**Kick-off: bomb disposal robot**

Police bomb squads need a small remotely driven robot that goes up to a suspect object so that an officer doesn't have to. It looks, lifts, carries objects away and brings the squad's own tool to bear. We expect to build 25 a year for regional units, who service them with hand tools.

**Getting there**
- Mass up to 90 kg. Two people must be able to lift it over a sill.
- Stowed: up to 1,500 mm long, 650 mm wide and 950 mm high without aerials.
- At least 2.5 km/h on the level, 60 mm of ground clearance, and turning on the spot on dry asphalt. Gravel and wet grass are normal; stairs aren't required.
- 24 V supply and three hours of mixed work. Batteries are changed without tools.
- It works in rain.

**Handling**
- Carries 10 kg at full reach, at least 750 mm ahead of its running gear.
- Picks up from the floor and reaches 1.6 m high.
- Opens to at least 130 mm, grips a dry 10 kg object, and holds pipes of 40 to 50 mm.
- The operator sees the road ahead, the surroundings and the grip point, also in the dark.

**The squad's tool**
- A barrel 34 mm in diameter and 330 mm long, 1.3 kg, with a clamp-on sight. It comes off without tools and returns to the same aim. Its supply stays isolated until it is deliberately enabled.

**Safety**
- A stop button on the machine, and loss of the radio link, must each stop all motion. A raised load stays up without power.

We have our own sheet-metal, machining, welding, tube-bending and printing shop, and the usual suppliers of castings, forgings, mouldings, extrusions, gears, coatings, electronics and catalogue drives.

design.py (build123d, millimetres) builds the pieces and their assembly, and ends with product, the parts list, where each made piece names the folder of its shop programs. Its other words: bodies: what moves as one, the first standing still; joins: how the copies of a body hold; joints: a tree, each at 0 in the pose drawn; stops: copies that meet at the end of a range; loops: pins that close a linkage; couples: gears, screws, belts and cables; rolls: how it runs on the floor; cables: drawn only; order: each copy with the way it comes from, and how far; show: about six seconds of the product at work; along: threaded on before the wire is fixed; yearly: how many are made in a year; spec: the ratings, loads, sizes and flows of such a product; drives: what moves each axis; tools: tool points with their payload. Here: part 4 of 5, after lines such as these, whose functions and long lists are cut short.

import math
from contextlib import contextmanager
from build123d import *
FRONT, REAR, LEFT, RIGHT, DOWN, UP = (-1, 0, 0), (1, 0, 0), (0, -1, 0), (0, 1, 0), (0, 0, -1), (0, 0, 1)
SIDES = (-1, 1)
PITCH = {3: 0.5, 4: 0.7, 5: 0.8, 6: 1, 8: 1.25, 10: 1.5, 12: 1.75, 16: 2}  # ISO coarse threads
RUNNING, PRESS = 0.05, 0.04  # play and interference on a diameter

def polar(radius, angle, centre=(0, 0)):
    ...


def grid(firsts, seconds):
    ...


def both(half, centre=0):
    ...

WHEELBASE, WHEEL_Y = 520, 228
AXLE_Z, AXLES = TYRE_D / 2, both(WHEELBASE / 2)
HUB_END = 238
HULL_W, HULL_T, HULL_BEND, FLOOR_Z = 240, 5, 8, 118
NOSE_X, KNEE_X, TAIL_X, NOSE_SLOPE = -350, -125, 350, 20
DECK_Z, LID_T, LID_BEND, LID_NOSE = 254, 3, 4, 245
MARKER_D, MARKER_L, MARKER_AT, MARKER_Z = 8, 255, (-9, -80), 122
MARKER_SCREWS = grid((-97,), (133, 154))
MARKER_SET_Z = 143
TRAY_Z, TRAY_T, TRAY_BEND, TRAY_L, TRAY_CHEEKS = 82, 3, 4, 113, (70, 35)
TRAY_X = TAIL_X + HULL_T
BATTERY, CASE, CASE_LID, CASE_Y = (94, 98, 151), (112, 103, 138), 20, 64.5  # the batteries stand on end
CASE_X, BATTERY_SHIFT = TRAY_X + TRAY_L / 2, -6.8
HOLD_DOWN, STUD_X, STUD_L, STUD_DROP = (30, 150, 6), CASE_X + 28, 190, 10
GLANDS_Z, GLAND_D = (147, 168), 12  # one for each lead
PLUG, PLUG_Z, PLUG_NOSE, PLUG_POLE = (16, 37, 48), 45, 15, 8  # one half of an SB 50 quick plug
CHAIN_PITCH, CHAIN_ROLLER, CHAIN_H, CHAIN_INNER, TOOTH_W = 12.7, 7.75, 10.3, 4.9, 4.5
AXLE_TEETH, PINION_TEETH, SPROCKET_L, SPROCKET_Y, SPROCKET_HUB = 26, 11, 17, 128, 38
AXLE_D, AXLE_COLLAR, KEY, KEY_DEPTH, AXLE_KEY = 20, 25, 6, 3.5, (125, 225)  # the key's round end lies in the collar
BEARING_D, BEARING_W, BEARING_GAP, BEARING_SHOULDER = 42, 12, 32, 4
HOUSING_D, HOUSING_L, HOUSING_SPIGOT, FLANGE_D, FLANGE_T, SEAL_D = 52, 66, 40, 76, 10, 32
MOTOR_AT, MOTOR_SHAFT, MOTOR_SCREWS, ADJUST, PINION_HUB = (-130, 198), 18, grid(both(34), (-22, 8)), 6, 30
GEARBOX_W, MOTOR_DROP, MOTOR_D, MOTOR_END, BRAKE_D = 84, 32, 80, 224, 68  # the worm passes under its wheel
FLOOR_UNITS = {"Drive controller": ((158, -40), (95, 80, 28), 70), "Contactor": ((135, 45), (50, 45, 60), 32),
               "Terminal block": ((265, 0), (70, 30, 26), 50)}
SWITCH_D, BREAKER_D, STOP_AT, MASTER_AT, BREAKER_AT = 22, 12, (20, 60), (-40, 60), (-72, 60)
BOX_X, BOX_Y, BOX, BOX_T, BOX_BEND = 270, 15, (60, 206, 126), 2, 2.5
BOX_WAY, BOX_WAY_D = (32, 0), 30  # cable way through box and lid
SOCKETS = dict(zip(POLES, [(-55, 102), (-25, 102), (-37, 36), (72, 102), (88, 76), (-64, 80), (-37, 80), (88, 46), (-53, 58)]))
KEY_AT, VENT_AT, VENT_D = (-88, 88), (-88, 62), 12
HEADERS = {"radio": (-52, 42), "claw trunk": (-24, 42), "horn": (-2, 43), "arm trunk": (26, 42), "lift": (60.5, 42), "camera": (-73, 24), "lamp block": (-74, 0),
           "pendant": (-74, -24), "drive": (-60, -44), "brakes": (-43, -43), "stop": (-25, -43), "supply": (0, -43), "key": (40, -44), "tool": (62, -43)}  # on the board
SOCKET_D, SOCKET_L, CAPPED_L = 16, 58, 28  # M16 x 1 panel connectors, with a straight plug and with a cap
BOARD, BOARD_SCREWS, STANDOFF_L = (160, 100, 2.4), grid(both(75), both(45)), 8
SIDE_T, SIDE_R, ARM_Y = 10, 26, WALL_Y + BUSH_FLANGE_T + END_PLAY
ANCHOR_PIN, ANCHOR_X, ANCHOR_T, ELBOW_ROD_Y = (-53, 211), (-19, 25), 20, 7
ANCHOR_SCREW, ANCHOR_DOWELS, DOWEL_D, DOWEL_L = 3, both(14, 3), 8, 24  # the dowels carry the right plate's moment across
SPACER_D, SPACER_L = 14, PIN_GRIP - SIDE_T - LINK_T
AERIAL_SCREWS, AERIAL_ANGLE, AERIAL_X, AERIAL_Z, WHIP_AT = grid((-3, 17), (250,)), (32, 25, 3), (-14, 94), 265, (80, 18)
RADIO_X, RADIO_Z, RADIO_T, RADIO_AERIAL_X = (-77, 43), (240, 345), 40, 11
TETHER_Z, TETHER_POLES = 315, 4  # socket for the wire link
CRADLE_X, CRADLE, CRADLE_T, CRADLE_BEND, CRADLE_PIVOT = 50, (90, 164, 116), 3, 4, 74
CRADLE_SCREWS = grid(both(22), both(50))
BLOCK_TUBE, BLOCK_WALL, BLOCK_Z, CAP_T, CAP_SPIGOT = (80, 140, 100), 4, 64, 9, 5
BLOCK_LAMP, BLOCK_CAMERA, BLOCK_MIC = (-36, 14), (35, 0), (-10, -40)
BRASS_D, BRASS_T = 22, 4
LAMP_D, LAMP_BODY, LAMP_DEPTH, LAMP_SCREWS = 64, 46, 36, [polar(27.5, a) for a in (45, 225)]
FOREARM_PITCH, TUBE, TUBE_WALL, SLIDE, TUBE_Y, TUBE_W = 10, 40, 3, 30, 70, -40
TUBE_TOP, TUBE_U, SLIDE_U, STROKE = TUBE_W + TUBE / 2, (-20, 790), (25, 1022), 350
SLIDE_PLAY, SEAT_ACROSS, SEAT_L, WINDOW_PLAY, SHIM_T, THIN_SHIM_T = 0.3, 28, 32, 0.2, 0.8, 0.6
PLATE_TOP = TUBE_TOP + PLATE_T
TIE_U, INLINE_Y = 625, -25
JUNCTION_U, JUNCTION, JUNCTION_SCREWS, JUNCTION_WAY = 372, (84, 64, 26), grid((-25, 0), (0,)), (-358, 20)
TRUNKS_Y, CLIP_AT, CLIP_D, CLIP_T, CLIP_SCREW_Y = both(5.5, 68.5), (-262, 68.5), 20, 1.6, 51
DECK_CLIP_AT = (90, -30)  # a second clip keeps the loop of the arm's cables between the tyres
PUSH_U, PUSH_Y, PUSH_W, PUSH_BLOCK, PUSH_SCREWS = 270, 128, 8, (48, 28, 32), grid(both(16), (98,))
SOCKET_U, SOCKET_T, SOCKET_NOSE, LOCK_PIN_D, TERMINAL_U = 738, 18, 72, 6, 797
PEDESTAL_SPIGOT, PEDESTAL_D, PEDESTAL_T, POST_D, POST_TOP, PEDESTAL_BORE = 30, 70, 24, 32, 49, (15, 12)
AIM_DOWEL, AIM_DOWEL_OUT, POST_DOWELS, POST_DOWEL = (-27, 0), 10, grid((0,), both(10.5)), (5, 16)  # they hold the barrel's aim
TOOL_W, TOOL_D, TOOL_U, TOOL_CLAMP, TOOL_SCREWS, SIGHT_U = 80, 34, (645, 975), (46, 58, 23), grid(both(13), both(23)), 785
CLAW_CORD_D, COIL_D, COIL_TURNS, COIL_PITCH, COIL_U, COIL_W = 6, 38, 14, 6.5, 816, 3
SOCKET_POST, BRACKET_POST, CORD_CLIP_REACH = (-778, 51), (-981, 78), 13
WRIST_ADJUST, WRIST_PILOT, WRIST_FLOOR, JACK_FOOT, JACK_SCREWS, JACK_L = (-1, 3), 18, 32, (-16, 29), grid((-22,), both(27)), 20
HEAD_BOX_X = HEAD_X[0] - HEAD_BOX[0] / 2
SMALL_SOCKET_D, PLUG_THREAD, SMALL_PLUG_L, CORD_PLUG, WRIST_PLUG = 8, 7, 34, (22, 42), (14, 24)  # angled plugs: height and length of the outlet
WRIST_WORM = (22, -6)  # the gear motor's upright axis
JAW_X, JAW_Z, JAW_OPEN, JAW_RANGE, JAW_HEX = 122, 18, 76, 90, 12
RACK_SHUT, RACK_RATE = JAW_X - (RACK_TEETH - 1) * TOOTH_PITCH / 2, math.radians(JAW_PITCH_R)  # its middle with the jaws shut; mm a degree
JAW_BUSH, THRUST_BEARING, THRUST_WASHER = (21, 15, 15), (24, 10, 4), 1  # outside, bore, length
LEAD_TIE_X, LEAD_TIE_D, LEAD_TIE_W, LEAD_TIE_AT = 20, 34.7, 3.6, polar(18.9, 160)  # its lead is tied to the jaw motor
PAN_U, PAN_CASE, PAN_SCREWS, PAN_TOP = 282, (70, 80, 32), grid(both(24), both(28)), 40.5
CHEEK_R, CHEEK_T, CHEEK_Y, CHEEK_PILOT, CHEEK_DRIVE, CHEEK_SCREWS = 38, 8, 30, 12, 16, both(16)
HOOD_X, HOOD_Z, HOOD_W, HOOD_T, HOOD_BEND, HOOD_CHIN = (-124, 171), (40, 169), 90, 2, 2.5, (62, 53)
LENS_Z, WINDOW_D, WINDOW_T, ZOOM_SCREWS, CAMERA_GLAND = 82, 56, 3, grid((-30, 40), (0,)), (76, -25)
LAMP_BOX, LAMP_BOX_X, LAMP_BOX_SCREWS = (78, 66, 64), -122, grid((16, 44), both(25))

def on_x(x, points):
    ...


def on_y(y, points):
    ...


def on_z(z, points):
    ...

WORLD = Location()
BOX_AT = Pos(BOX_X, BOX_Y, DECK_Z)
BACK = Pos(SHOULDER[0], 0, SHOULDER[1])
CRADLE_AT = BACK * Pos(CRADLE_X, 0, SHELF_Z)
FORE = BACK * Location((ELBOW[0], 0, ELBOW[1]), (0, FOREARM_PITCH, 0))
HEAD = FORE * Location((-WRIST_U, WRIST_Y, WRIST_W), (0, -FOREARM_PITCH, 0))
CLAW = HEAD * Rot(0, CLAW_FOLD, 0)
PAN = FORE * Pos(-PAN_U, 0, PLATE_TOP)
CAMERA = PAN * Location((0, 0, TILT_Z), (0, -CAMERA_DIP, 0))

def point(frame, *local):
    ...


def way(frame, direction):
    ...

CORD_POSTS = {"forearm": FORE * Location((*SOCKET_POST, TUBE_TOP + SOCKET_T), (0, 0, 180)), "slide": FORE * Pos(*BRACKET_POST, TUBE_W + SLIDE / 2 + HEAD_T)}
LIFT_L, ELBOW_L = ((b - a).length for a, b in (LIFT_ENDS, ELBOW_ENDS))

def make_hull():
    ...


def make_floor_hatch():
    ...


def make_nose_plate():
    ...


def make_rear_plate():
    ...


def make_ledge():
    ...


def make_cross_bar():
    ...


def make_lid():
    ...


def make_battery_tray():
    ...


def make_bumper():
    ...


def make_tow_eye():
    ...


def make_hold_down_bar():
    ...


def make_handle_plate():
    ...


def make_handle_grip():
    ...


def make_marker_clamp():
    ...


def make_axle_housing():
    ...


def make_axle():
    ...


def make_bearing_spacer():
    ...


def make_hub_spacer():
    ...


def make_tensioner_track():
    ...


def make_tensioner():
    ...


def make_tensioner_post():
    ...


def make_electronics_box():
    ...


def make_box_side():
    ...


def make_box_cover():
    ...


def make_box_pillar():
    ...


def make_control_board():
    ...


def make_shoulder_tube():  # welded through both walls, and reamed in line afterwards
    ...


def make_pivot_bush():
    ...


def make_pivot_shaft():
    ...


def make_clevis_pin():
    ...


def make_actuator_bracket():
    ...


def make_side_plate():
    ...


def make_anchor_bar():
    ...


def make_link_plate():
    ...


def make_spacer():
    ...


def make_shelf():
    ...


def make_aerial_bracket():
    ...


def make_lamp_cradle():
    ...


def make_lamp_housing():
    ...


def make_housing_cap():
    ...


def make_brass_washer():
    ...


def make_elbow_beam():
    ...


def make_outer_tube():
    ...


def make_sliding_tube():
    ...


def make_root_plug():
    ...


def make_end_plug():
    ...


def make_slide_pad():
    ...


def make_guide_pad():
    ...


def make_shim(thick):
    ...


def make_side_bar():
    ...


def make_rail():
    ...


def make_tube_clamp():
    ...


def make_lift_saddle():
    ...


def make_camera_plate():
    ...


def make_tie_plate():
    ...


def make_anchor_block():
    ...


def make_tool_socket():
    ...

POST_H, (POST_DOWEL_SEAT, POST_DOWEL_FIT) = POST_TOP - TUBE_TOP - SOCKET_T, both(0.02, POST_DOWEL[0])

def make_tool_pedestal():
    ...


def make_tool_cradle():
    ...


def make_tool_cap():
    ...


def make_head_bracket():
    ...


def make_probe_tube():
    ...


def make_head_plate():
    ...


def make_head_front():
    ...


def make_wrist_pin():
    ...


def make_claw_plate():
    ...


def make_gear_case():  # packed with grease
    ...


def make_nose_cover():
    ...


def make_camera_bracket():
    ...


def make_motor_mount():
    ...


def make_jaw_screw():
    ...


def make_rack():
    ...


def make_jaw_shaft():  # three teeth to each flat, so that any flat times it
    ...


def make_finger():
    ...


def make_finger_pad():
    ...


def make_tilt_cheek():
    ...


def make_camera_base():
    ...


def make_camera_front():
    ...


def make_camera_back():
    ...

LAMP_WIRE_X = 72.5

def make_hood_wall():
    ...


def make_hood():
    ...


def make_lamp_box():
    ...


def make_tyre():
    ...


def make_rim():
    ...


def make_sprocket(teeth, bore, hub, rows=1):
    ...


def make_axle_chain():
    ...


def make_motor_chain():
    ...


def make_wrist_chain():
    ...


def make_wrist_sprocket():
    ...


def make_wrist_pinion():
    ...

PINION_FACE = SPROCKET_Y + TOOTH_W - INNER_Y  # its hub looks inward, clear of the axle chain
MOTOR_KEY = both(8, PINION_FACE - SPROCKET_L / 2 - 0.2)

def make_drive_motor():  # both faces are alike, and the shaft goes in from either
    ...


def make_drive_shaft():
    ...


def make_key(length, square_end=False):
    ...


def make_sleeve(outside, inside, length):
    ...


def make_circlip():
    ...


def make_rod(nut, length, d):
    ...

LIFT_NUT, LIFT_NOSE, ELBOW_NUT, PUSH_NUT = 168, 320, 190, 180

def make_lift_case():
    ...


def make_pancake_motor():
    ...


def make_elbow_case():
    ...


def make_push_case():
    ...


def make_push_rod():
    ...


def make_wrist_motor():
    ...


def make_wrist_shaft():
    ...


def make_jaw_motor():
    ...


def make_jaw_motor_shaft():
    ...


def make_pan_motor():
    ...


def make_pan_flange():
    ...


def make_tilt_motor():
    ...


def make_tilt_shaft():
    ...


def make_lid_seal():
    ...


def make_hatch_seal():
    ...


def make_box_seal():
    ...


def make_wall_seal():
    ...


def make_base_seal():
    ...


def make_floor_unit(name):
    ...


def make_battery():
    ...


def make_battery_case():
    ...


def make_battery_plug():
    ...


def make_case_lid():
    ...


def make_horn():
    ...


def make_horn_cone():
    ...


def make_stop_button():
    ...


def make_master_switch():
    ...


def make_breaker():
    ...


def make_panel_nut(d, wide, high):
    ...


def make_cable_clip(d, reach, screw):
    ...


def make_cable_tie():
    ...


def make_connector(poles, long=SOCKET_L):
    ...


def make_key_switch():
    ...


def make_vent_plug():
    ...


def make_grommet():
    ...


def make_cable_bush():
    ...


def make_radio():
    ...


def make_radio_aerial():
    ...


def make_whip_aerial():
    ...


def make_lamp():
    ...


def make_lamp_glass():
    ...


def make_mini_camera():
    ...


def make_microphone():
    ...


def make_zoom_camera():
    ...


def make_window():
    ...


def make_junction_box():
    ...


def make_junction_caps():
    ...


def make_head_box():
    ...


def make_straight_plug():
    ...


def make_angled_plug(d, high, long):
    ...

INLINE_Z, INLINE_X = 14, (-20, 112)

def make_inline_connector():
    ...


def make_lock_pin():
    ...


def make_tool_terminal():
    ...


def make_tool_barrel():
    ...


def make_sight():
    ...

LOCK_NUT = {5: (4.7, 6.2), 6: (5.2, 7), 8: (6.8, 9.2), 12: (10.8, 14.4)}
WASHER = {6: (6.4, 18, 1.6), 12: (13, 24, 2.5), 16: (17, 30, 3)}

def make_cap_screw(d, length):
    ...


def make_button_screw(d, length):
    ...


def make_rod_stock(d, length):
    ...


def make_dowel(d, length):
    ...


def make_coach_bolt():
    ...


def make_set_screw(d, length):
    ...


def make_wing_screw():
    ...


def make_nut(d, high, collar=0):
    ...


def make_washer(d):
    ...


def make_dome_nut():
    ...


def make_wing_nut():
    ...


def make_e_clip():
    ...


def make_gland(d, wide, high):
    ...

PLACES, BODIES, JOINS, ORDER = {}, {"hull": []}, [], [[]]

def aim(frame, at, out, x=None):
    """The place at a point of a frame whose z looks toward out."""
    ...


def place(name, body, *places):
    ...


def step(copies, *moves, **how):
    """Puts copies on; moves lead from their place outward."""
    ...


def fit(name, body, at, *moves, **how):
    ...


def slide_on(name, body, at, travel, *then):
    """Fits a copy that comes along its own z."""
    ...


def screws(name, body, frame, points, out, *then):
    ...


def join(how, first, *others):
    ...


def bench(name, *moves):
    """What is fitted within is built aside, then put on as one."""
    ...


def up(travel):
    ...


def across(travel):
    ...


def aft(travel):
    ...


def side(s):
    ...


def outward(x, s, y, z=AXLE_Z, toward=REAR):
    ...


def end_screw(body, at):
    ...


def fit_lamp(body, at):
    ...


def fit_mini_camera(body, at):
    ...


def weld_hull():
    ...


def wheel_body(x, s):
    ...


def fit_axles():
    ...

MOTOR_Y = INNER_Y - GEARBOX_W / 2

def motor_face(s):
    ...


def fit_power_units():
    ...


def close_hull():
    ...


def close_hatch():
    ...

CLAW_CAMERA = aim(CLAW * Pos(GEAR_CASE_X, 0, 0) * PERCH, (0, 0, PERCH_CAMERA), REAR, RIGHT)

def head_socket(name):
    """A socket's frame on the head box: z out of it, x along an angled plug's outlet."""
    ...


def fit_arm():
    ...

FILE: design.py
def fit_arm_fittings():
    outside = ARM_Y + SIDE_T
    step(place("Spacer", "back arm", *(aim(BACK, p, RIGHT) for p in on_y(outside, AERIAL_SCREWS))), across(15))
    radio_at = BACK * Pos(0, outside + SPACER_L, 0)
    fit("Radio", "back arm", radio_at, across(20))
    screws("Button screw M6x45", "back arm", BACK, on_y(ARM_Y, AERIAL_SCREWS), LEFT)
    slide_on("Radio aerial", "back arm", radio_at * Pos(RADIO_AERIAL_X, RADIO_T / 2, RADIO_Z[1]), 15)
    slide_on("Tether socket", "back arm", aim(radio_at, (RADIO_X[1], RADIO_T / 2, TETHER_Z), REAR), 20)
    bracket_at = BACK * Pos(0, -outside, AERIAL_Z)
    fit("Aerial bracket", "back arm", bracket_at, across(-20))
    screws("Button screw M6x20", "back arm", BACK, on_y(-outside - AERIAL_ANGLE[2], AERIAL_SCREWS), LEFT)
    step(place("Lock nut M6", "back arm", *(aim(BACK, p, RIGHT) for p in on_y(-ARM_Y, AERIAL_SCREWS))), across(12))
    whip_at = bracket_at * Pos(WHIP_AT[0], -WHIP_AT[1], 0)
    slide_on("Whip aerial", "back arm", whip_at, 20)
    slide_on("Aerial nut", "back arm", aim(whip_at, (0, 0, -AERIAL_ANGLE[2]), DOWN), 15)
    slide_on("Lamp cradle", "back arm", CRADLE_AT, 20)
    screws("Button screw M5x12", "back arm", CRADLE_AT, on_z(CRADLE_T, CRADLE_SCREWS), UP)
    deep, wide, high = BLOCK_TUBE
    at = CRADLE_AT * Pos(0, 0, BLOCK_Z)
    with bench("lamp block", up(130)):
        housing = fit("Lamp housing", "back arm", at)
        fit_lamp("back arm", aim(at, (-deep / 2, *BLOCK_LAMP), FRONT, LEFT) * Rot(0, 0, 90))
        fit_mini_camera("back arm", aim(at, (-deep / 2, *BLOCK_CAMERA), FRONT, UP))
        slide_on("Microphone", "back arm", at * Pos(*BLOCK_MIC, high / 2), 14)
        screws("Gland M12x1.5", "back arm", at, [(deep / 2, 0, 0)], REAR, aft(10))
        for s in SIDES:
            join("glue", housing, slide_on("Housing cap", "back arm", aim(at, (0, s * wide / 2, 0), (0, -s, 0), (s, 0, 0)), -12))
    for s in SIDES:
        washer_at = aim(CRADLE_AT, (0, s * CRADLE[1] / 2, CRADLE_PIVOT), (0, s, 0))
        slide_on("Brass washer", "back arm", washer_at, 10)
        screws("Button screw M6x20", "back arm", washer_at, [(0, 0, BRASS_T)], UP)


def fit_tool():
    lift, ahead = way(FORE, UP), way(FORE, FRONT)
    clamp_at, foot = FORE * Pos(-SOCKET_U, TUBE_Y, TOOL_W), FORE * Pos(-SOCKET_U, TUBE_Y, TUBE_TOP + SOCKET_T)
    join("press", "Tool socket-1", slide_on("Dowel", "forearm", foot * Pos(*AIM_DOWEL, AIM_DOWEL_OUT - DOWEL_L), 30))
    with bench("tool mount", lift * 60):
        pedestal = fit("Tool pedestal", "forearm", foot)
        join("press", pedestal, *step(place("Post dowel", "forearm", *(foot * Pos(p) for p in on_z(POST_H - POST_DOWEL[1] / 2, POST_DOWELS))), lift * 15))
        cradle = slide_on("Tool cradle", "forearm", clamp_at, 10)
        screws("Cap screw M8x50", "forearm", foot, [(0, 0, PEDESTAL_BORE[1])], DOWN, lift * -30)
    join("snap", fit("Lock pin", "forearm", foot * Pos(0, 0, -SOCKET_T / 2), across(-80)), "Tool socket-1")
    barrel = fit("Tool barrel", "forearm", aim(FORE, (-TOOL_U[0], TUBE_Y, TOOL_W), FRONT), lift * 40)
    cap = slide_on("Tool cap", "forearm", clamp_at, 40)
    screws("Wing screw M5x35", "forearm", clamp_at, on_z(TOOL_CLAMP[2], TOOL_SCREWS), UP)
    # The sight's own clamp screw isn't drawn
    sight_at = FORE * Pos(-SIGHT_U, TUBE_Y, TOOL_W)
    sight, _ = step(place("Sight", "forearm", sight_at) + place("Sight lens", "forearm", aim(sight_at, (-60, 0, 32), FRONT)), ahead * 200)
    join("clamp", barrel, cradle, cap, sight)


def fit_wheels():
    for s in SIDES:
        body, at = f"{side(s)} motor", motor_face(s)
        fit("Motor key", body, at * Pos(MOTOR_SHAFT / 2 - KEY_DEPTH, 0, MOTOR_KEY[0]), aft(5), across(25 * s))
        slide_on("Pinion", body, at * Location((0, 0, PINION_FACE), (180, 0, 0)), -22)
        end_screw(body, at * Pos(0, 0, PINION_FACE))
        for x in AXLES:
            body = wheel_body(x, s)
            fit("Axle key", body, outward(x, s, AXLE_KEY[0]) * Pos(AXLE_D / 2 - KEY_DEPTH, 0, 0), aft(7), up(20))
            slide_on("Double sprocket" if x < 0 else "Hub spacer", body, outward(x, s, SPROCKET_Y), 130)
        fit("Motor chain", "hull", aim(WORLD, (0, s * (SPROCKET_Y + TOOTH_W / 2), 0), LEFT, REAR), in_place="opened")
        slide_on("Sprocket", wheel_body(AXLES[1], s), outward(AXLES[1], s, SPROCKET_Y + SPROCKET_L), 115)
        fit("Axle chain", "hull", aim(WORLD, (0, s * (SPROCKET_Y + SPROCKET_L + TOOTH_W / 2), 0), LEFT, REAR), in_place="opened")
        for x in AXLES:
            body, at = wheel_body(x, s), outward(x, s, WHEEL_Y)
            step(place("Rim", body, at) + place("Tyre", body, at), across(120 * s))
            slide_on("Washer M16", body, outward(x, s, HUB_END), 60)
            slide_on("Dome nut M16", body, outward(x, s, HUB_END + WASHER[16][2]), 60)


PLUG_X, PLUG_SEAT = CASE_X + (CASE[0] + PLUG[0]) / 2, TRAY_Z + TRAY_T + PLUG_Z + PLUG[2]


def fit_batteries():
    floor = TRAY_Z + TRAY_T
    for s in SIDES:
        at = Pos(CASE_X, s * CASE_Y, floor)
        with bench(side(s) + " battery", up(75), aft(150)):
            case = fit("Battery case", "hull", at)
            slide_on("Battery", "hull", at * Pos(BATTERY_SHIFT, 0, 2), 150)
            slide_on("Case lid", "hull", at * Pos(0, 0, CASE[2]), 25)
        join("press", case, slide_on("Battery plug", "hull", Pos(PLUG_X, s * CASE_Y, PLUG_SEAT), 25))
    top = Pos(STUD_X, 0, floor + CASE[2] + CASE_LID)
    slide_on("Hold-down bar", "hull", top, 15)
    screws(f"Threaded rod M6x{STUD_L}", "hull", WORLD, [(STUD_X, 0, TRAY_Z - STUD_DROP + STUD_L)], UP)
    slide_on("Lock nut M6", "hull", aim(WORLD, (STUD_X, 0, TRAY_Z), DOWN), 15)
    slide_on("Wing nut M6", "hull", top * Pos(0, 0, HOLD_DOWN[2]), 25)


def fit_marker():
    at = Pos(NOSE_X - HULL_T, 0, 0)
    fit("Marker clamp", "hull", at, aft(-20))
    screws("Button screw M5x25", "hull", at, on_x(-20, MARKER_SCREWS), FRONT)
    screws("Button screw M5x10", "hull", at, on_x(0, [(-y, z) for y, z in MARKER_SCREWS]), FRONT)
    slide_on("Marker rod", "hull", at * Pos(*MARKER_AT, MARKER_Z + MARKER_L), 50)
    screws("Set screw M5x6", "hull", at, [(MARKER_AT[0] - MARKER_D / 2 - 6, MARKER_AT[1], MARKER_SET_Z)], FRONT)


def copies(name, piece):
    return [at * piece for at in PLACES[name]]


def female(points, out, d, depth, pitch=None):
    return [{"male": False, "d": d, "pitch": pitch or PITCH[d], "from": p, "to": Vector(p) - Vector(out) * depth} for p in points]


def male(d, length, pitch=None):
    return [{"male": True, "d": d, "pitch": pitch or PITCH[d], "from": (0, 0, 0), "to": (0, 0, -length)}]


for stage in (weld_hull, fit_axles, fit_power_units, close_hull, close_hatch, fit_arm, fit_arm_fittings, fit_tool, fit_marker, fit_wheels, fit_batteries):
    stage()


# ---------------------------------------------------------------- the product

ALUMINIUM, SHEET, ACETAL = "aluminium 6061-T6", "aluminium 5052-H32", "acetal (POM)"
PALE, GREY, WHITE, BLACK, BRIGHT = "#c4c8c9 paint", "#8f999f paint", "#f1f1ea paint", "#1d1e21 paint", "aluminium"
ANODISED, FOAM = "#1d1e21 anodised", "foam sealing strip 5 x 3, self-adhesive"
SOFT_FOAM = "soft silicone foam strip 4 x 3, self-adhesive, 16 kPa at 25 %"
WHEEL = "wheel 13 x 5.00-6 with knobby tyre, steel rim and keyed hub"
DRIVE_MOTOR = "worm gear motor 24 V 320 W 115 rpm 22 N m, with spring-applied brake"
LIFT_ACTUATOR = "linear actuator 24 V 3 A, 3000 N, 150 mm, with self-acting load brake, end clutch and potentiometer"
ELBOW_ACTUATOR = "in-line linear actuator 24 V 4.5 A, 5000 N, 110 mm, with self-acting load brake, limit switches and potentiometer"
PUSH_ACTUATOR = "in-line linear actuator 24 V 1.5 A, 500 N, 350 mm, self-locking, with spherical eye, limit switches and potentiometer"
WRIST_MOTOR = "worm gear motor 24 V 1.5 A 7.5 rpm 15 N m, with end switches"
JAW_MOTOR = "planetary gear motor 37 mm 24 V 1.5 A 70 rpm 2.5 N m, with 12 V open-collector Hall encoder"
PAN_MOTOR = "worm gear motor with output flange 24 V 0.3 A 4 rpm 2.5 N m, slip clutch and end switches"
TILT_MOTOR = "worm gear motor with two output flanges 24 V 0.3 A 2.5 rpm 4 N m, slip clutch and end switches"
THRUST = "needle thrust bearing AXK 1024 with two AS washers, 10 x 24 x 4"
SIGHT, CONNECTOR = "laser sight 12 V 1 W with barrel clamp", "keyed circular plug and panel socket M16, IP67, {} poles of 5 A"
HORN, LAMP, JUNCTION_BOX = "horn speaker 8 ohm 10 W", "spot lamp 24 V 10 W", "junction box IP67 with three capped sockets"
TILT_THREADS = [t for s in SIDES for t in female([(0, 0, s * (CHEEK_Y + CHEEK_T - 0.5))], (0, 0, s), 6, 16) + female([(CHEEK_DRIVE, 0, s * CHEEK_Y)], (0, 0, s), 4, 5.7)]
RADIO_THREADS = female(on_y(0, AERIAL_SCREWS), LEFT, 6, 14) + female([(RADIO_AERIAL_X, RADIO_T / 2, RADIO_Z[1])], UP, 10, 10)
RADIO_THREADS += female([(RADIO_X[1], RADIO_T / 2, TETHER_Z)], REAR, SOCKET_D, 16, 1)
SCREW_STANDARDS = {"Button screw": "ISO7380", "Cap screw": "ISO4762", "Set screw": "ISO4026", "Threaded rod": "ROD"}


def made(name, material, finish, **more):
    return {name: {"folder": name.lower().replace(" ", "_").replace("-", "_"), "material": material, "finish": finish, **more}}


def bought(name, finish, grams, **more):
    return {"bought": name, "finish": finish, "grams": grams, **more}


def face_threads(half, points, depth):
    """M6 threads in both faces of a gearbox."""
    return [thread for s in SIDES for thread in female(on_y(s * half, points), (0, s, 0), 6, depth)]


def floor_threads(name):
    return female([(x, 0, 0) for x in both(FLOOR_UNITS[name][2] / 2)], DOWN, 5, 10)


def hinge(name, on, moves, at, axis, span=None, **more):
    return {"name": name, "type": "hinge", "on": on, "moves": moves, "at": at, "axis": axis, **({"range": span} if span else {}), **more}


def slide(name, on, moves, at, axis, span):
    return {"name": name, "type": "slide", "on": on, "moves": moves, "at": at, "axis": axis, "range": span}


def drive(joint, fixed, moving, rated, peak, speed, brake=False):
    return {"joint": joint, "by": [fixed, moving], "rated": rated, "peak": peak, "speed": speed, "brake": brake}


def copy_on(body, name, which=0):
    return [c for c in BODIES[body] if c.rpartition("-")[0] == name][which]


def run(body, frame, *corners):
    return [(body, point(frame, *corner)) for corner in corners]


def cable(d, *runs, finish="black rubber"):
    """A cable along the corners of its runs, each rounded as widely as its two legs allow."""
    bodies, corners = zip(*sum(runs, []))
    legs = [b - a for a, b in zip(corners, corners[1:])]
    turns = [0, *(math.tan(math.radians(a.get_angle(b) / 2)) for a, b in zip(legs, legs[1:])), 0]
    through = [[bodies[0], corners[0], legs[0].normalized()]]
    for k in range(1, len(legs)):
        reach = min(12 * d, *(legs[j].length * turns[k] / (turns[j] + turns[j + 1] or 1) for j in (k - 1, k)))
        comes, goes = legs[k - 1].normalized(), legs[k].normalized()
        inward = reach / 2 / (1 + math.hypot(1, turns[k])) * math.hypot(1, turns[k])
        crown = [(corners[k] + (goes - comes) * inward, (comes + goes).normalized())] if turns[k] > 0.5 else []
        for at, heading in ((corners[k] - comes * reach, comes), *crown, (corners[k] + goes * reach, goes)):
            if min((at - through[-1][1]).length, (at - corners[-1]).length) > d:
                through.append([bodies[k], at, heading])
    return {"d": d, "finish": finish, "through": through + [[bodies[-1], corners[-1], legs[-1].normalized()]]}


def hull(*corners):
    return run("hull", WORLD, *corners)


def terminal(name, end, hand, above):
    """A power unit's terminal, and a corner above it."""
    (x, y), (long, wide, high), _ = FLOOR_UNITS[name]
    at = x + end * (long / 2 - 8), y + hand * wide / 4
    return [(*at, FLOOR_Z + high + 6), (*at, above)]


def plug(name, ahead):
    """The end of a plug on the electronics box, and a corner ahead of it."""
    return run("hull", BOX_AT, *((-SOCKET_L - x, *SOCKETS[name]) for x in (0, ahead)))


def through_deck_clip(y, z, ahead):
    """Along the deck through its clip, off the clip's middle by y and z, to a corner ahead of it."""
    return run("hull", Pos(*DECK_CLIP_AT, DECK_Z + CLIP_D / 2 + 2), *((x, y, z) for x in (40, 8, -8, -ahead)))


def service_loop(name, x, y, z, pin=0):
    """From a plug on the board to a point in the box, by a bight that lets the cover be drawn back and laid down."""
    face, (header_x, header_y) = BOX[0] + BOX_T - STANDOFF_L - BOARD[2], HEADERS[name]
    end = pin - header_x, BOX[2] / 2 + header_y
    far = math.copysign(60 + 2 * list(HEADERS).index(name), -y - end[0])
    bight = on_x(x, grid((far,), both(math.copysign(20, z - end[1]), BOX[2] / 2)))
    return run("hull", BOX_AT, (face, *end), (x, *end), *bight, (x, y, z))


def from_face(name, at):
    """From a plug on the board to the back of a socket or switch."""
    return service_loop(name, BOX_WAY[0], *at) + run("hull", BOX_AT, (14, *at))


def from_board(name, y, drop=30, row=-1, pin=0):
    """From a plug on the board, down through the grommet in one of two rows."""
    x = BOX_WAY[0] - 1 + 4 * row
    return service_loop(name, x, y, 36, pin) + run("hull", BOX_AT, (x, y, 0), (x, y, -drop))


def battery_lead(s, pole, above):
    """The end of a battery plug's inner (-1) or outer pole, and a corner above it."""
    y, top = s * (CASE_Y + pole * PLUG_POLE), PLUG_SEAT + PLUG[2] - PLUG_NOSE
    return [(PLUG_X, y, top), (PLUG_X, y, top + above)]


def from_head(name, *corners):
    """From the outlet of a plug on the head box, on through corners in the head's frame."""
    high, long = {"cord": CORD_PLUG, "wrist": WRIST_PLUG}.get(name, (SMALL_PLUG_L, 0))
    return run("slide", head_socket(name), (long, 0, high)) + run("slide", HEAD, *corners)


def through_clip(body, *places):
    """Corners on the axis of one of the claw cord's clips."""
    return run(body, CORD_POSTS[body], *((x, CORD_CLIP_REACH, SPACER_L + CLAW_CORD_D / 2 + 2) for x in places))


def coil():
    """The corners of the square that the claw cord's turns touch."""
    return run("forearm", FORE, *((-COIL_U - COIL_PITCH * k / 4, *polar(COIL_D / math.sqrt(2), 45 - 90 * k, (TUBE_Y, COIL_W))) for k in range(4 * COIL_TURNS)))


JAW_SPAN = (-JAW_OPEN, JAW_RANGE - JAW_OPEN)
RACK_SPAN = [round(angle * RACK_RATE, 3) for angle in JAW_SPAN]
RED = "red rubber"

# Supply rails
#   Battery, 24 V 40 A, 71 A peak: two 12 V 15 Ah batteries with M5 terminals, each fused at 40 A in its case and linked at the plugs;
#     6 mm2 to the terminal block and master switch.
#   Standby rail, 24 V 5 A: behind the breaker. It feeds the stop loop and the board's converters, which limit their own current:
#     12 V 2 A for cameras, microphone, sight and radio, 5 V 1 A for the logic.
#   Held rail, 24 V 2 A: behind the stop button and relay K1. It feeds the contactor's coil and, through a 2 A fuse, both wheel brakes.
#   Drive rail, 24 V 40 A: behind the contactor; it feeds the drive controller and the arm rail.
#   Arm rail, 24 V 15 A: behind the board's fuse. Its outlets have fuses of their own: lamps 1.5 A, tool 2 A.
#   Return: black leads to the terminal block; the hull carries no current.
# Stop: K1 holds itself in through three contacts in series: the stop button, the radio's permit, which opens on the operator's stop and on loss of
#   the link, and the pendant's stop. A bridging plug stands in for the pendant, so that an empty socket or a torn cable is a stop too.
#   Once out, K1 cuts every motor and lets the brakes fall, and it stays out until the operator sends a reset. The video stays on.
# Tool: both poles of its terminal are cut off and shorted together at rest. It takes the key switch, K2 (worked by the radio's arm contact) and
#   K3 (one pulse from the microcontroller) to join them to the supply, through 10 ohm. It has a socket and a screened cable of its own.
# Loads: driver, cable
#   Left and right drive motor: drive controller, 16 A each and limited to 28 A, twin 4 mm2; commanded by the board over the drive lead.
#   Left and right brake: switches Q1 and Q2, 0.6 A each, brake leads.
#   Lift actuator: bridge U1, 3 A and limited to 8 A, current and potentiometer read by the microcontroller; lift cable.
#   Elbow actuator: bridge U2, 4.5 A, limited and read likewise; arm trunk and junction box. The load brakes of these two take no current.
#   Extension with its potentiometer, pan, tilt: bridges U3 to U5, limited to 1.9, 0.43 and 0.43 A; arm trunk and junction box.
#   Wrist motor, and jaw motor with its 12 V encoder: bridges U6 and U7, limited to 1.9 A; claw camera: 12 V. Claw trunk, junction box, in-line connector
#     and nine cores of the claw cord reach the head box, where each has its plug: wrist 2 cores, jaws 6, camera 3, the last two sharing 12 V and return.
#   The jaws close to their current limit and open to a count of the encoder; the other units have end switches or a clutch.
#   Sight: 12 V, returned by pole 3 of the claw trunk through Q7 and Q8. It lights only on command, with the key on and K1 in.
#   Zoom camera and its lamp (Q3): camera cable. Drive camera, microphone and lamp (Q4): lamp block cable.
#   Radio: serial port, video, sound, permit and arm contacts, radio cable; whip aerial: coaxial lead. With the operator's cable in its tether socket,
#     it passes all of these by wire and sends nothing. Horn: the radio's amplifier, horn lead. Pendant: its own socket.
CABLES = [
    *(cable(5, hull(*battery_lead(s, -1, 50), (PLUG_X, s * 8, 261), (PLUG_X, s * 8, z), (STUD_X - 15, s * 8, z), (TRAY_X + 35, 0, z), (TAIL_X - 22, 0, z),
                    (300, s * 27, 155), (216, s * 27, 155), (216, s * 27, 195), *terminal("Terminal block", 1, s, 195)[::-1]), finish=finish)
      for s, z, finish in zip(SIDES, GLANDS_Z, ("black rubber", RED))),
    cable(5, hull(*battery_lead(-1, 1, 65), *battery_lead(1, 1, 65)[::-1])),
    cable(5, hull(*terminal("Terminal block", -1, 1, 232), (30, 7.5, 232), (30, 7.5, 180), (MASTER_AT[0], 0, 180), (MASTER_AT[0], 0, 230),
                  (MASTER_AT[0], MASTER_AT[1] - SWITCH_D / 2, 230)), finish=RED),
    cable(5, hull((-32, 68, 228), (-5, 88, 226), (195, 88, 226), (195, 56, 226), *terminal("Contactor", -1, 1, 226)[::-1]), finish=RED),
    cable(5, hull(*terminal("Contactor", -1, -1, 215), *terminal("Drive controller", -1, 1, 215)[::-1]), finish=RED),
    cable(5, hull(*terminal("Terminal block", -1, -1, 178), *terminal("Drive controller", 1, 1, 178)[::-1])),
    cable(3, hull((MASTER_AT[0] - SWITCH_D / 2, MASTER_AT[1], 226), (BREAKER_AT[0] + BREAKER_D / 2, BREAKER_AT[1], 226)), finish=RED),
    cable(3, hull((BREAKER_AT[0], BREAKER_AT[1] - BREAKER_D / 2, 226), (BREAKER_AT[0], 28, 222), (-12, 28, 220), (-12, STOP_AT[1], 226), (STOP_AT[0] - SWITCH_D / 2, STOP_AT[1], 226)),
          finish=RED),
    cable(3, from_board("stop", -2, 22, row=1), hull((200, 30, 236), (70, 55, 236), (STOP_AT[0] + SWITCH_D / 2, STOP_AT[1], 226)), finish=RED),
    cable(3, from_board("stop", -7, 26, row=1, pin=-4), hull((275, 10, 232), (212, 72, 232), (212, 76, 150), (180, 74, 150), (180, 74, 208), *terminal("Contactor", 1, 1, 208)[::-1]), finish=RED),
    cable(3, hull(*terminal("Contactor", 0, -1, 205), (175, 12, 205), (208, 12, 134), (230, -4, 134))),
    cable(3, from_board("stop", 10, 16, row=1, pin=4), hull((280, 46, 243), (200, 18, 242), (STOP_AT[0], 18, 238), (STOP_AT[0], STOP_AT[1] - SWITCH_D / 2, 228)), finish=RED),
    cable(9, hull(*terminal("Drive controller", -1, -1, 225), (178, -80, 225), (178, -80, 166), (MOTOR_AT[0] + MOTOR_END, -80, 166))),
    cable(9, hull(*terminal("Drive controller", 0, -1, 238), (74, -20, 238), (74, -20, MOTOR_AT[1] - MOTOR_DROP), (74, MOTOR_Y - BRAKE_D / 2, MOTOR_AT[1] - MOTOR_DROP))),
    cable(5, from_board("supply", 2, pin=-3), hull((222, 50, 224), (222, 58, 150), (184, 50, 150), (184, 50, 216), *terminal("Contactor", 1, -1, 216)[::-1]), finish=RED),
    cable(5, from_board("supply", 4, 38, row=1, pin=3), hull((180, 30, 214), (180, -7.5, 214), *terminal("Terminal block", 0, -1, 207)[::-1])),
    cable(4, from_board("drive", -4, 38), hull((262, -25, 212), (222, -70, 200), (222, -70, 158), (184, -42, 158), (184, -42, 200), *terminal("Drive controller", 0, 1, 200)[::-1])),
    *(cable(3, from_board("brakes", 9 * s, pin=1.5 * s), hull((235, 15 + 65 * s, 214), (160, s * 100, 210), (70, s * 95, 214), (62, s * 86, 197.5))) for s in SIDES),
    *(cable(5, from_face(name, at)) for name, at in SOCKETS.items()),

    cable(3, from_face("key", KEY_AT)),
    cable(5, plug("horn", 18), hull((194, 103, 264), (194, 65, 264), (194, 58.5, 271))),
    cable(6, plug("lift", 18), hull((140, -75, 260), (-25, -75, 260)), run("lift cylinder", WORLD, (-64, -75, 297))),
    # The bights of the radio's and the lamp block's leads lie over the deck, and let the back arm lean fully back
    cable(6, plug("radio", 120), hull((92, 108, 410)), run("back arm", BACK, (-62, 108, 255), (-62, ARM_Y + SIDE_T + SPACER_L, 255))),
    cable(4, run("back arm", BACK, (WHIP_AT[0], -152, AERIAL_Z - 12), (WHIP_AT[0], -152, 222), (WHIP_AT[0], 178, 222), (WHIP_AT[0], 178, 270), (RADIO_X[1], 178, 270))),
    cable(5, plug("lamp block", 15), hull((110, -36, 334), (110, -24, 385)), run("back arm", BACK, (-86, -24, 195), (-50, -24, 242), (150, -10, 242)),
          run("back arm", CRADLE_AT, (100, 0, BLOCK_Z), (65, 0, BLOCK_Z), (32, 0, BLOCK_Z), (20, 0, BLOCK_Z), (-7, -25, BLOCK_Z + 10)), finish="grey rubber"),
    cable(3, run("back arm", CRADLE_AT * Pos(0, 0, BLOCK_Z), (-BLOCK_TUBE[0] / 2, *BLOCK_CAMERA), (-15, *BLOCK_CAMERA), (-15, -20, 12))),
    cable(3, run("back arm", CRADLE_AT * Pos(0, 0, BLOCK_Z), (*BLOCK_MIC, 42), (*BLOCK_MIC, 27))),
    cable(7, plug("camera", 25), hull((110, -52, 272), (-35, -52, 272)), run("forearm", WORLD, (-62, -52, 372), (-3, -70, 462), (48, -70, 520)),
          run("camera", CAMERA, *((*CAMERA_GLAND, z) for z in (-25, 15, 50, 75)), (55, -15, 100)), finish="#b9b2a8 rubber"),
    cable(3, run("camera", CAMERA, (-20, 0, LENS_Z + 28), (-20, 0, 130), *((LAMP_BOX_X + LAMP_WIRE_X, 0, z) for z in (145, 160, 190, HOOD_Z[1] + LAMP_BOX[2] / 2)),
                 (LAMP_BOX_X + LAMP_DEPTH, 0, HOOD_Z[1] + LAMP_BOX[2] / 2))),
    cable(8, plug("arm trunk", 18), through_deck_clip(TRUNKS_Y[0] - CLIP_AT[1], 0, 95),
          run("forearm", FORE, (-255, -34, -135), (-28, -34, -18), (-28, TRUNKS_Y[1], 0), (-380, TRUNKS_Y[1], 0), (-380, JUNCTION[1] / 2, 0))),
    cable(8, plug("claw trunk", 27), through_deck_clip(TRUNKS_Y[1] - CLIP_AT[1], 0, 80),
          run("forearm", FORE, (-240, -24, -135), (-40, -24, -24), (-40, TRUNKS_Y[0], 0), (-350, TRUNKS_Y[0], 0), (-350, JUNCTION[1] / 2, 0))),
    cable(4, run("forearm", FORE, (JUNCTION[0] / 2 - JUNCTION_U, 0, 2), (-PAN_U - PAN_CASE[0] / 2, 0, 2))),
    cable(4, run("forearm", FORE, (-360, 15, 14), (-360, 15, 42), (-350, 92, 40)), run("turret", PAN, (80, 90, 50), (80, 0, 50), (22, 0, 50))),
    cable(5, run("forearm", FORE, (-402, JUNCTION[1] / 2, -4), (-402, PUSH_Y - 20, PUSH_W))),
    cable(5, run("forearm", FORE, (*JUNCTION_WAY, PLATE_TOP), (*JUNCTION_WAY, -38)), run("elbow cylinder", FORE, (-310, ELBOW_ROD_Y, -45), (-290, ELBOW_ROD_Y, -59))),
    cable(7, run("forearm", FORE, (-JUNCTION_U - JUNCTION[0] / 2, -15, 2), (-450, -15, 2), (-480, INLINE_Y, 2), (INLINE_X[1] - TIE_U, INLINE_Y, 2))),
    cable(4, plug("tool", 20), through_deck_clip(0, -7, 110),
          run("forearm", FORE, (-270, -36, -125), (-56, -36, -14), (-56, CLIP_AT[1], 7), (-600, CLIP_AT[1], 7), (-690, 46, 35), (-756, 50, 35), (-772, TUBE_Y, 26), (9 - TERMINAL_U, TUBE_Y, 22))),
    cable(3, run("forearm", FORE, (-JUNCTION_U - JUNCTION[0] / 2, 10, 8), (-500, 10, 8), (-670, 96, 36), (-800, 112, 40),
                 (-800, 108, TOOL_W + 32), (-800, TUBE_Y + 13, TOOL_W + 32))),
    # The claw cord's bight at the connector is fixed at both ends; its coil alone takes up the stroke
    cable(CLAW_CORD_D, run("forearm", FORE, (INLINE_X[0] - TIE_U, INLINE_Y, 2), (-668, INLINE_Y, 2), (-706, -42, -62), (-672, -4, -62), (-646, 8, 30), (-700, 24, 64)),
          through_clip("forearm", -18, 36), coil(), through_clip("slide", 72, -30), from_head("cord", (HEAD_BOX_X, 106, 108)), finish="grey rubber"),
    cable(4, from_head("wrist", (HEAD_BOX_X, 48, 99), (WRIST_WORM[0], 48, 99), (WRIST_WORM[0], WRIST_WORM[1] + 27, 99))),
    # Both leads join the claw at the wrist's axis; as it swings out, it carries their bights ahead of it
    cable(4, from_head("jaws", (HEAD_BOX_X, 27, -6), (-78, 27, -32), (-24, 29, -106), (12, 29, -72)), run("claw", CLAW, (4, 29, -25), (4, 29, 0), (4, 17, 0))),
    cable(3, from_head("camera", (HEAD_BOX_X, -27, -40), (-20, -27, -40)),
          run("claw", CLAW, (-12, -25, 6), *((x, *LEAD_TIE_AT) for x in both(12, LEAD_TIE_X)), (62, -12, 26), (72, 0, 60)), run("claw", CLAW_CAMERA, (0, 0, -14), (0, 0, 0))),
]

if __name__ == "__main__":
    assembly = Compound(children=[
        *copies("Hull", make_hull()),  # Hull
        *copies("Nose plate", make_nose_plate()),  # Nose plate
        *copies("Rear plate", make_rear_plate()),  # Rear plate
        *copies("Cross bar", make_cross_bar()),  # Cross bar
        *copies("Ledge", make_ledge()),  # Ledge
        *copies("Battery tray", make_battery_tray()),  # Battery tray
        *copies("Bumper", make_bumper()),  # Bumper
        *copies("Tow eye", make_tow_eye()),  # Tow eye
        *copies("Shoulder tube", make_shoulder_tube()),  # Shoulder tube
        *copies("Tensioner track", make_tensioner_track()),  # Tensioner track
        *copies("Pivot bush", make_pivot_bush()),  # Pivot bush
        *copies("Axle housing", make_axle_housing()),  # Axle housing
        *copies("Axle bearing", make_sleeve(BEARING_D, 27.5, BEARING_W)),  # Axle bearing
        *copies("Axle bearing ring", make_sleeve(27, AXLE_D, BEARING_W)),  # Axle bearing ring
        *copies("Bearing spacer", make_bearing_spacer()),  # Bearing spacer
        *copies("Circlip", make_circlip()),  # Circlip
        *copies("Lip seal", make_sleeve(SEAL_D, AXLE_COLLAR, 4)),  # Lip seal
        *copies("Axle", make_axle()),  # Axle
        *copies("Washer M12", make_washer(12)),  # Washer M12
        *copies("Lock nut M12", make_nut(12, *LOCK_NUT[12])),  # Lock nut M12
        *copies("Drive motor", make_drive_motor()),  # Drive motor
        *copies("Drive shaft", make_drive_shaft()),  # Drive shaft
        *copies("Wide washer M6", make_sleeve(22, 6.6, 2)),  # Wide washer M6
        *copies("Floor hatch", make_floor_hatch()),  # Floor hatch
        *copies("Hatch seal", make_hatch_seal()),  # Hatch seal
        *copies("Drive controller", make_floor_unit("Drive controller")),  # Drive controller
        *copies("Contactor", make_floor_unit("Contactor")),  # Contactor
        *copies("Terminal block", make_floor_unit("Terminal block")),  # Terminal block
        *copies("Coach bolt", make_coach_bolt()),  # Coach bolt
        *copies("Tensioner post", make_tensioner_post()),  # Tensioner post
        *copies("Tensioner", make_tensioner()),  # Tensioner
        *copies("Wide washer M8", make_sleeve(24, 8.4, 2)),  # Wide washer M8
        *copies("Lock nut M8", make_nut(8, *LOCK_NUT[8])),  # Lock nut M8
        *copies("Lid seal", make_lid_seal()),  # Lid seal
        *copies("Lid", make_lid()),  # Lid
        *copies("Electronics box", make_electronics_box()),  # Electronics box
        *copies("Box side", make_box_side()),  # Box side
        *copies("Lock nut M5", make_nut(5, *LOCK_NUT[5])),  # Lock nut M5
        *copies("Grommet", make_grommet()),  # Grommet
        *copies("Connector 2 poles", make_connector(2)),  # Connector 2 poles
        *copies("Connector 3 poles", make_connector(3)),  # Connector 3 poles
        *copies("Connector 5 poles", make_connector(5)),  # Connector 5 poles
        *copies("Connector 6 poles", make_connector(6)),  # Connector 6 poles
        *copies("Connector 7 poles", make_connector(7)),  # Connector 7 poles
        *copies("Connector 8 poles", make_connector(8)),  # Connector 8 poles
        *copies("Connector 10 poles", make_connector(10)),  # Connector 10 poles
        *copies("Connector 12 poles", make_connector(12)),  # Connector 12 poles
        *copies("Connector 14 poles", make_connector(14)),  # Connector 14 poles
        *copies("Key switch", make_key_switch()),  # Key switch
        *copies("Vent plug", make_vent_plug()),  # Vent plug
        *copies("Connector nut", make_panel_nut(SOCKET_D, 19, 4)),  # Connector nut
        *copies("Box pillar", make_box_pillar()),  # Box pillar
        *copies("Box cover", make_box_cover()),  # Box cover
        *copies("Box seal", make_box_seal()),  # Box seal
        *copies("Standoff", make_sleeve(4.2, 3, STANDOFF_L)),  # Standoff
        *copies("Control board", make_control_board()),  # Control board
        *copies("Horn", make_horn()),  # Horn
        *copies("Horn cone", make_horn_cone()),  # Horn cone
        *copies("Stop button", make_stop_button()),  # Stop button
        *copies("Switch nut", make_panel_nut(SWITCH_D, 27, 5)),  # Switch nut
        *copies("Master switch", make_master_switch()),  # Master switch
        *copies("Breaker", make_breaker()),  # Breaker
        *copies("Breaker nut", make_panel_nut(BREAKER_D, 14, 3)),  # Breaker nut
        *copies("Handle plate", make_handle_plate()),  # Handle plate
        *copies("Handle grip", make_handle_grip()),  # Handle grip
        *copies("Actuator bracket", make_actuator_bracket()),  # Actuator bracket
        *copies("Pivot shaft", make_pivot_shaft()),  # Pivot shaft
        *copies("Side plate", make_side_plate()),  # Side plate
        *copies("Lift actuator", make_lift_case()),  # Lift actuator
        *copies("Pancake motor", make_pancake_motor()),  # Pancake motor
        *copies("Lift wiper", make_sleeve(34, 18.1, 8)),  # Lift wiper
        *copies("Lift rod", make_rod(LIFT_NUT, LIFT_L, 18)),  # Lift rod
        *copies("Clevis pin", make_clevis_pin()),  # Clevis pin
        *copies("E-clip", make_e_clip()),  # E-clip
        *copies("Spacer", make_spacer()),  # Spacer
        *copies("Link plate", make_link_plate()),  # Link plate
        *copies("Outer tube", make_outer_tube()),  # Outer tube
        *copies("Slide pad", make_slide_pad()),  # Slide pad
        *copies("Guide pad", make_guide_pad()),  # Guide pad
        *copies("Shim", make_shim(SHIM_T)),  # Shim
        *copies("Thin shim", make_shim(THIN_SHIM_T)),  # Thin shim
        *copies("Sliding tube", make_sliding_tube()),  # Sliding tube
        *copies("Root plug", make_root_plug()),  # Root plug
        *copies("Elbow beam", make_elbow_beam()),  # Elbow beam
        *copies("Side bar", make_side_bar()),  # Side bar
        *copies("Rail", make_rail()),  # Rail
        *copies("Lift saddle", make_lift_saddle()),  # Lift saddle
        *copies("Camera plate", make_camera_plate()),  # Camera plate
        *copies("Pan motor", make_pan_motor()),  # Pan motor
        *copies("Pan flange", make_pan_flange()),  # Pan flange
        *copies("Cable clip", make_cable_clip(CLIP_D, CLIP_AT[1] - CLIP_SCREW_Y, 5)),  # Cable clip
        *copies("Junction box", make_junction_box()),  # Junction box
        *copies("Junction caps", make_junction_caps()),  # Junction caps
        *copies("Tie plate", make_tie_plate()),  # Tie plate
        *copies("Tube clamp", make_tube_clamp()),  # Tube clamp
        *copies("Tool socket", make_tool_socket()),  # Tool socket
        *copies("Tool terminal", make_tool_terminal()),  # Tool terminal
        *copies("In-line connector", make_inline_connector()),  # In-line connector
        *copies("End plug", make_end_plug()),  # End plug
        *copies("Head bracket", make_head_bracket()),  # Head bracket
        *copies("Probe tube", make_probe_tube()),  # Probe tube
        *copies("Extension actuator", make_push_case()),  # Extension actuator
        *copies("Extension rod", make_push_rod()),  # Extension rod
        *copies("Anchor block", make_anchor_block()),  # Anchor block
        *copies("Wrist motor", make_wrist_motor()),  # Wrist motor
        *copies("Wrist shaft", make_wrist_shaft()),  # Wrist shaft
        *copies("Head front", make_head_front()),  # Head front
        *copies("Head box", make_head_box()),  # Head box
        *copies("Cord plug", make_angled_plug(SOCKET_D, *CORD_PLUG)),  # Cord plug
        *copies("Wrist plug", make_angled_plug(SMALL_SOCKET_D, *WRIST_PLUG)),  # Wrist plug
        *copies("Jaws plug", make_straight_plug()),  # Jaws plug
        *copies("Camera plug", make_straight_plug()),  # Camera plug
        *copies("Cord clip", make_cable_clip(CLAW_CORD_D, CORD_CLIP_REACH, 6)),  # Cord clip
        *copies("Head plate", make_head_plate()),  # Head plate
        *copies("Wrist pin", make_wrist_pin()),  # Wrist pin
        *copies("Small camera", make_mini_camera()),  # Small camera
        *copies("Motor mount", make_motor_mount()),  # Motor mount
        *copies("Jaw motor", make_jaw_motor()),  # Jaw motor
        *copies("Jaw motor shaft", make_jaw_motor_shaft()),  # Jaw motor shaft
        *copies("Jaw screw", make_jaw_screw()),  # Jaw screw
        *copies("Rack", make_rack()),  # Rack
        *copies("Thrust bearing", make_sleeve(THRUST_BEARING[0] - 0.2, THRUST_BEARING[1] + 0.1, THRUST_BEARING[2] - THRUST_WASHER)),  # Thrust bearing
        *copies("Thrust bearing ring", make_sleeve(THRUST_BEARING[0], THRUST_BEARING[1] + 0.2, THRUST_WASHER)),  # Thrust bearing ring
        *copies("Gear case", make_gear_case()),  # Gear case
        *copies("Nose cover", make_nose_cover()),  # Nose cover
        *copies("Camera bracket", make_camera_bracket()),  # Camera bracket
        *copies("Cable tie", make_cable_tie()),  # Cable tie
        *copies("Jaw shaft", make_jaw_shaft()),  # Jaw shaft
        *copies("Finger pad", make_finger_pad()),  # Finger pad
        *copies("Finger", make_finger()),  # Finger
        *copies("Claw plate", make_claw_plate()),  # Claw plate
        *copies("Jaw bush", make_sleeve(JAW_BUSH[0] + PRESS, *JAW_BUSH[1:])),  # Jaw bush
        *copies("Wrist sprocket", make_wrist_sprocket()),  # Wrist sprocket
        *copies("Wrist pinion", make_wrist_pinion()),  # Wrist pinion
        *copies("Wide washer M4", make_sleeve(12, 4.3, 1)),  # Wide washer M4
        *copies("Wrist chain", make_wrist_chain()),  # Wrist chain
        *copies("Elbow actuator", make_elbow_case()),  # Elbow actuator
        *copies("Elbow rod", make_rod(ELBOW_NUT, ELBOW_L, 20)),  # Elbow rod
        *copies("Tilt motor", make_tilt_motor()),  # Tilt motor
        *copies("Tilt shaft", make_tilt_shaft()),  # Tilt shaft
        *copies("Tilt cheek", make_tilt_cheek()),  # Tilt cheek
        *copies("Camera base", make_camera_base()),  # Camera base
        *copies("Zoom camera", make_zoom_camera()),  # Zoom camera
        *copies("Camera front", make_camera_front()),  # Camera front
        *copies("Camera back", make_camera_back()),  # Camera back
        *copies("Window", make_window()),  # Window
        *copies("Wall seal", make_wall_seal()),  # Wall seal
        *copies("Base seal", make_base_seal()),  # Base seal
        *copies("Camera vent", make_vent_plug()),  # Camera vent
        *copies("Gland M12x1.5", make_gland(12, 15, 22)),  # Gland M12x1.5
        *copies("Hood", make_hood()),  # Hood
        *copies("Hood wall", make_hood_wall()),  # Hood wall
        *copies("Lamp box", make_lamp_box()),  # Lamp box
        *copies("Cable bush", make_cable_bush()),  # Cable bush
        *copies("Lamp", make_lamp()),  # Lamp
        *copies("Lamp glass", make_lamp_glass()),  # Lamp glass
        *copies("Anchor bar", make_anchor_bar()),  # Anchor bar
        *copies("Shelf", make_shelf()),  # Shelf
        *copies("Dowel", make_dowel(DOWEL_D, DOWEL_L)),  # Dowel
        *copies("Post dowel", make_dowel(*POST_DOWEL)),  # Post dowel
        *copies("Nut M3", make_nut(3, 2.4)),  # Nut M3
        *copies("Nut M5", make_nut(5, 4.7)),  # Nut M5
        *copies("Washer M6", make_washer(6)),  # Washer M6
        *copies("Radio", make_radio()),  # Radio
        *copies("Radio aerial", make_radio_aerial()),  # Radio aerial
        *copies("Tether socket", make_connector(TETHER_POLES, CAPPED_L)),  # Tether socket
        *copies("Aerial bracket", make_aerial_bracket()),  # Aerial bracket
        *copies("Lock nut M6", make_nut(6, *LOCK_NUT[6])),  # Lock nut M6
        *copies("Whip aerial", make_whip_aerial()),  # Whip aerial
        *copies("Aerial nut", make_nut(10, 5)),  # Aerial nut
        *copies("Lamp cradle", make_lamp_cradle()),  # Lamp cradle
        *copies("Lamp housing", make_lamp_housing()),  # Lamp housing
        *copies("Microphone", make_microphone()),  # Microphone
        *copies("Housing cap", make_housing_cap()),  # Housing cap
        *copies("Brass washer", make_brass_washer()),  # Brass washer
        *copies("Tool pedestal", make_tool_pedestal()),  # Tool pedestal
        *copies("Tool cradle", make_tool_cradle()),  # Tool cradle
        *copies("Lock pin", make_lock_pin()),  # Lock pin
        *copies("Tool barrel", make_tool_barrel()),  # Tool barrel
        *copies("Tool cap", make_tool_cap()),  # Tool cap
        *copies("Wing screw M5x35", make_wing_screw()),  # Wing screw M5x35
        *copies("Sight", make_sight()),  # Sight
        *copies("Sight lens", make_rod_stock(22, 2)),  # Sight lens
        *copies("Marker clamp", make_marker_clamp()),  # Marker clamp
        *copies("Marker rod", make_rod_stock(MARKER_D, MARKER_L)),  # Marker rod
        *copies("Motor key", make_key(MOTOR_KEY[1] - MOTOR_KEY[0], square_end=True)),  # Motor key
        *copies("Pinion", make_sprocket(PINION_TEETH, MOTOR_SHAFT, PINION_HUB)),  # Pinion
        *copies("Axle key", make_key(AXLE_KEY[1] - AXLE_KEY[0])),  # Axle key
        *copies("Sprocket", make_sprocket(AXLE_TEETH, AXLE_D, SPROCKET_HUB)),  # Sprocket
        *copies("Double sprocket", make_sprocket(AXLE_TEETH, AXLE_D, SPROCKET_HUB, 2)),  # Double sprocket
        *copies("Hub spacer", make_hub_spacer()),  # Hub spacer
        *copies("Motor chain", make_motor_chain()),  # Motor chain
        *copies("Axle chain", make_axle_chain()),  # Axle chain
        *copies("Rim", make_rim()),  # Rim
        *copies("Tyre", make_tyre()),  # Tyre
        *copies("Washer M16", make_washer(16)),  # Washer M16
        *copies("Dome nut M16", make_dome_nut()),  # Dome nut M16
        *copies("Battery case", make_battery_case()),  # Battery case
        *copies("Battery", make_battery()),  # Battery
        *copies("Case lid", make_case_lid()),  # Case lid
        *copies("Battery plug", make_battery_plug()),  # Battery plug
        *copies("Hold-down bar", make_hold_down_bar()),  # Hold-down bar
        *copies("Wing nut M6", make_wing_nut()),  # Wing nut M6
        *copies("Button screw M3x6", make_button_screw(3, 6)),  # Button screw M3x6
        *copies("Button screw M3x8", make_button_screw(3, 8)),  # Button screw M3x8
        *copies("Button screw M3x12", make_button_screw(3, 12)),  # Button screw M3x12
        *copies("Button screw M3x25", make_button_screw(3, 25)),  # Button screw M3x25
        *copies("Button screw M4x8", make_button_screw(4, 8)),  # Button screw M4x8
        *copies("Button screw M4x10", make_button_screw(4, 10)),  # Button screw M4x10
        *copies("Button screw M4x12", make_button_screw(4, 12)),  # Button screw M4x12
        *copies("Button screw M4x16", make_button_screw(4, 16)),  # Button screw M4x16
        *copies("Button screw M4x30", make_button_screw(4, 30)),  # Button screw M4x30
        *copies("Button screw M5x8", make_button_screw(5, 8)),  # Button screw M5x8
        *copies("Button screw M5x10", make_button_screw(5, 10)),  # Button screw M5x10
        *copies("Button screw M5x12", make_button_screw(5, 12)),  # Button screw M5x12
        *copies("Button screw M5x16", make_button_screw(5, 16)),  # Button screw M5x16
        *copies("Button screw M5x20", make_button_screw(5, 20)),  # Button screw M5x20
        *copies("Button screw M5x25", make_button_screw(5, 25)),  # Button screw M5x25
        *copies("Button screw M6x16", make_button_screw(6, 16)),  # Button screw M6x16
        *copies("Button screw M6x20", make_button_screw(6, 20)),  # Button screw M6x20
        *copies("Button screw M6x25", make_button_screw(6, 25)),  # Button screw M6x25
        *copies("Button screw M6x30", make_button_screw(6, 30)),  # Button screw M6x30
        *copies("Button screw M6x40", make_button_screw(6, 40)),  # Button screw M6x40
        *copies("Button screw M6x45", make_button_screw(6, 45)),  # Button screw M6x45
        *copies("Button screw M8x12", make_button_screw(8, 12)),  # Button screw M8x12
        *copies("Button screw M8x25", make_button_screw(8, 25)),  # Button screw M8x25
        *copies("Cap screw M3x10", make_cap_screw(3, 10)),  # Cap screw M3x10
        *copies("Cap screw M3x12", make_cap_screw(3, 12)),  # Cap screw M3x12
        *copies("Cap screw M4x16", make_cap_screw(4, 16)),  # Cap screw M4x16
        *copies("Cap screw M5x20", make_cap_screw(5, 20)),  # Cap screw M5x20
        *copies("Cap screw M5x25", make_cap_screw(5, 25)),  # Cap screw M5x25
        *copies("Cap screw M5x45", make_cap_screw(5, 45)),  # Cap screw M5x45
        *copies("Cap screw M6x20", make_cap_screw(6, 20)),  # Cap screw M6x20
        *copies("Cap screw M6x40", make_cap_screw(6, 40)),  # Cap screw M6x40
        *copies("Cap screw M6x50", make_cap_screw(6, 50)),  # Cap screw M6x50
        *copies("Cap screw M6x55", make_cap_screw(6, 55)),  # Cap screw M6x55
        *copies("Cap screw M6x80", make_cap_screw(6, 80)),  # Cap screw M6x80
        *copies("Cap screw M8x40", make_cap_screw(8, 40)),  # Cap screw M8x40
        *copies("Cap screw M8x50", make_cap_screw(8, 50)),  # Cap screw M8x50
        *copies("Set screw M4x6", make_set_screw(4, 6)),  # Set screw M4x6
        *copies("Set screw M5x6", make_set_screw(5, 6)),  # Set screw M5x6
        *copies("Set screw M5x20", make_set_screw(5, JACK_L)),  # Set screw M5x20
        *copies("Threaded rod M6x190", make_rod_stock(6, 190)),  # Threaded rod M6x190
    ])

product = {
    "name": "Bomb disposal robot",
    "yearly": 25,
    "pieces": {
        **made("Hull", SHEET, PALE),
        **made("Nose plate", SHEET, PALE),
        **made("Rear plate", SHEET, PALE),
        **made("Lid", SHEET, PALE),
        **made("Battery tray", SHEET, PALE),
        **made("Tow eye", SHEET, PALE),
        **made("Ledge", ALUMINIUM, PALE),
        **made("Cross bar", ALUMINIUM, PALE),
        **made("Bumper", ALUMINIUM, PALE),
        **made("Floor hatch", ALUMINIUM, PALE),
        **made("Electronics box", SHEET, GREY),
        **made("Box side", SHEET, GREY),
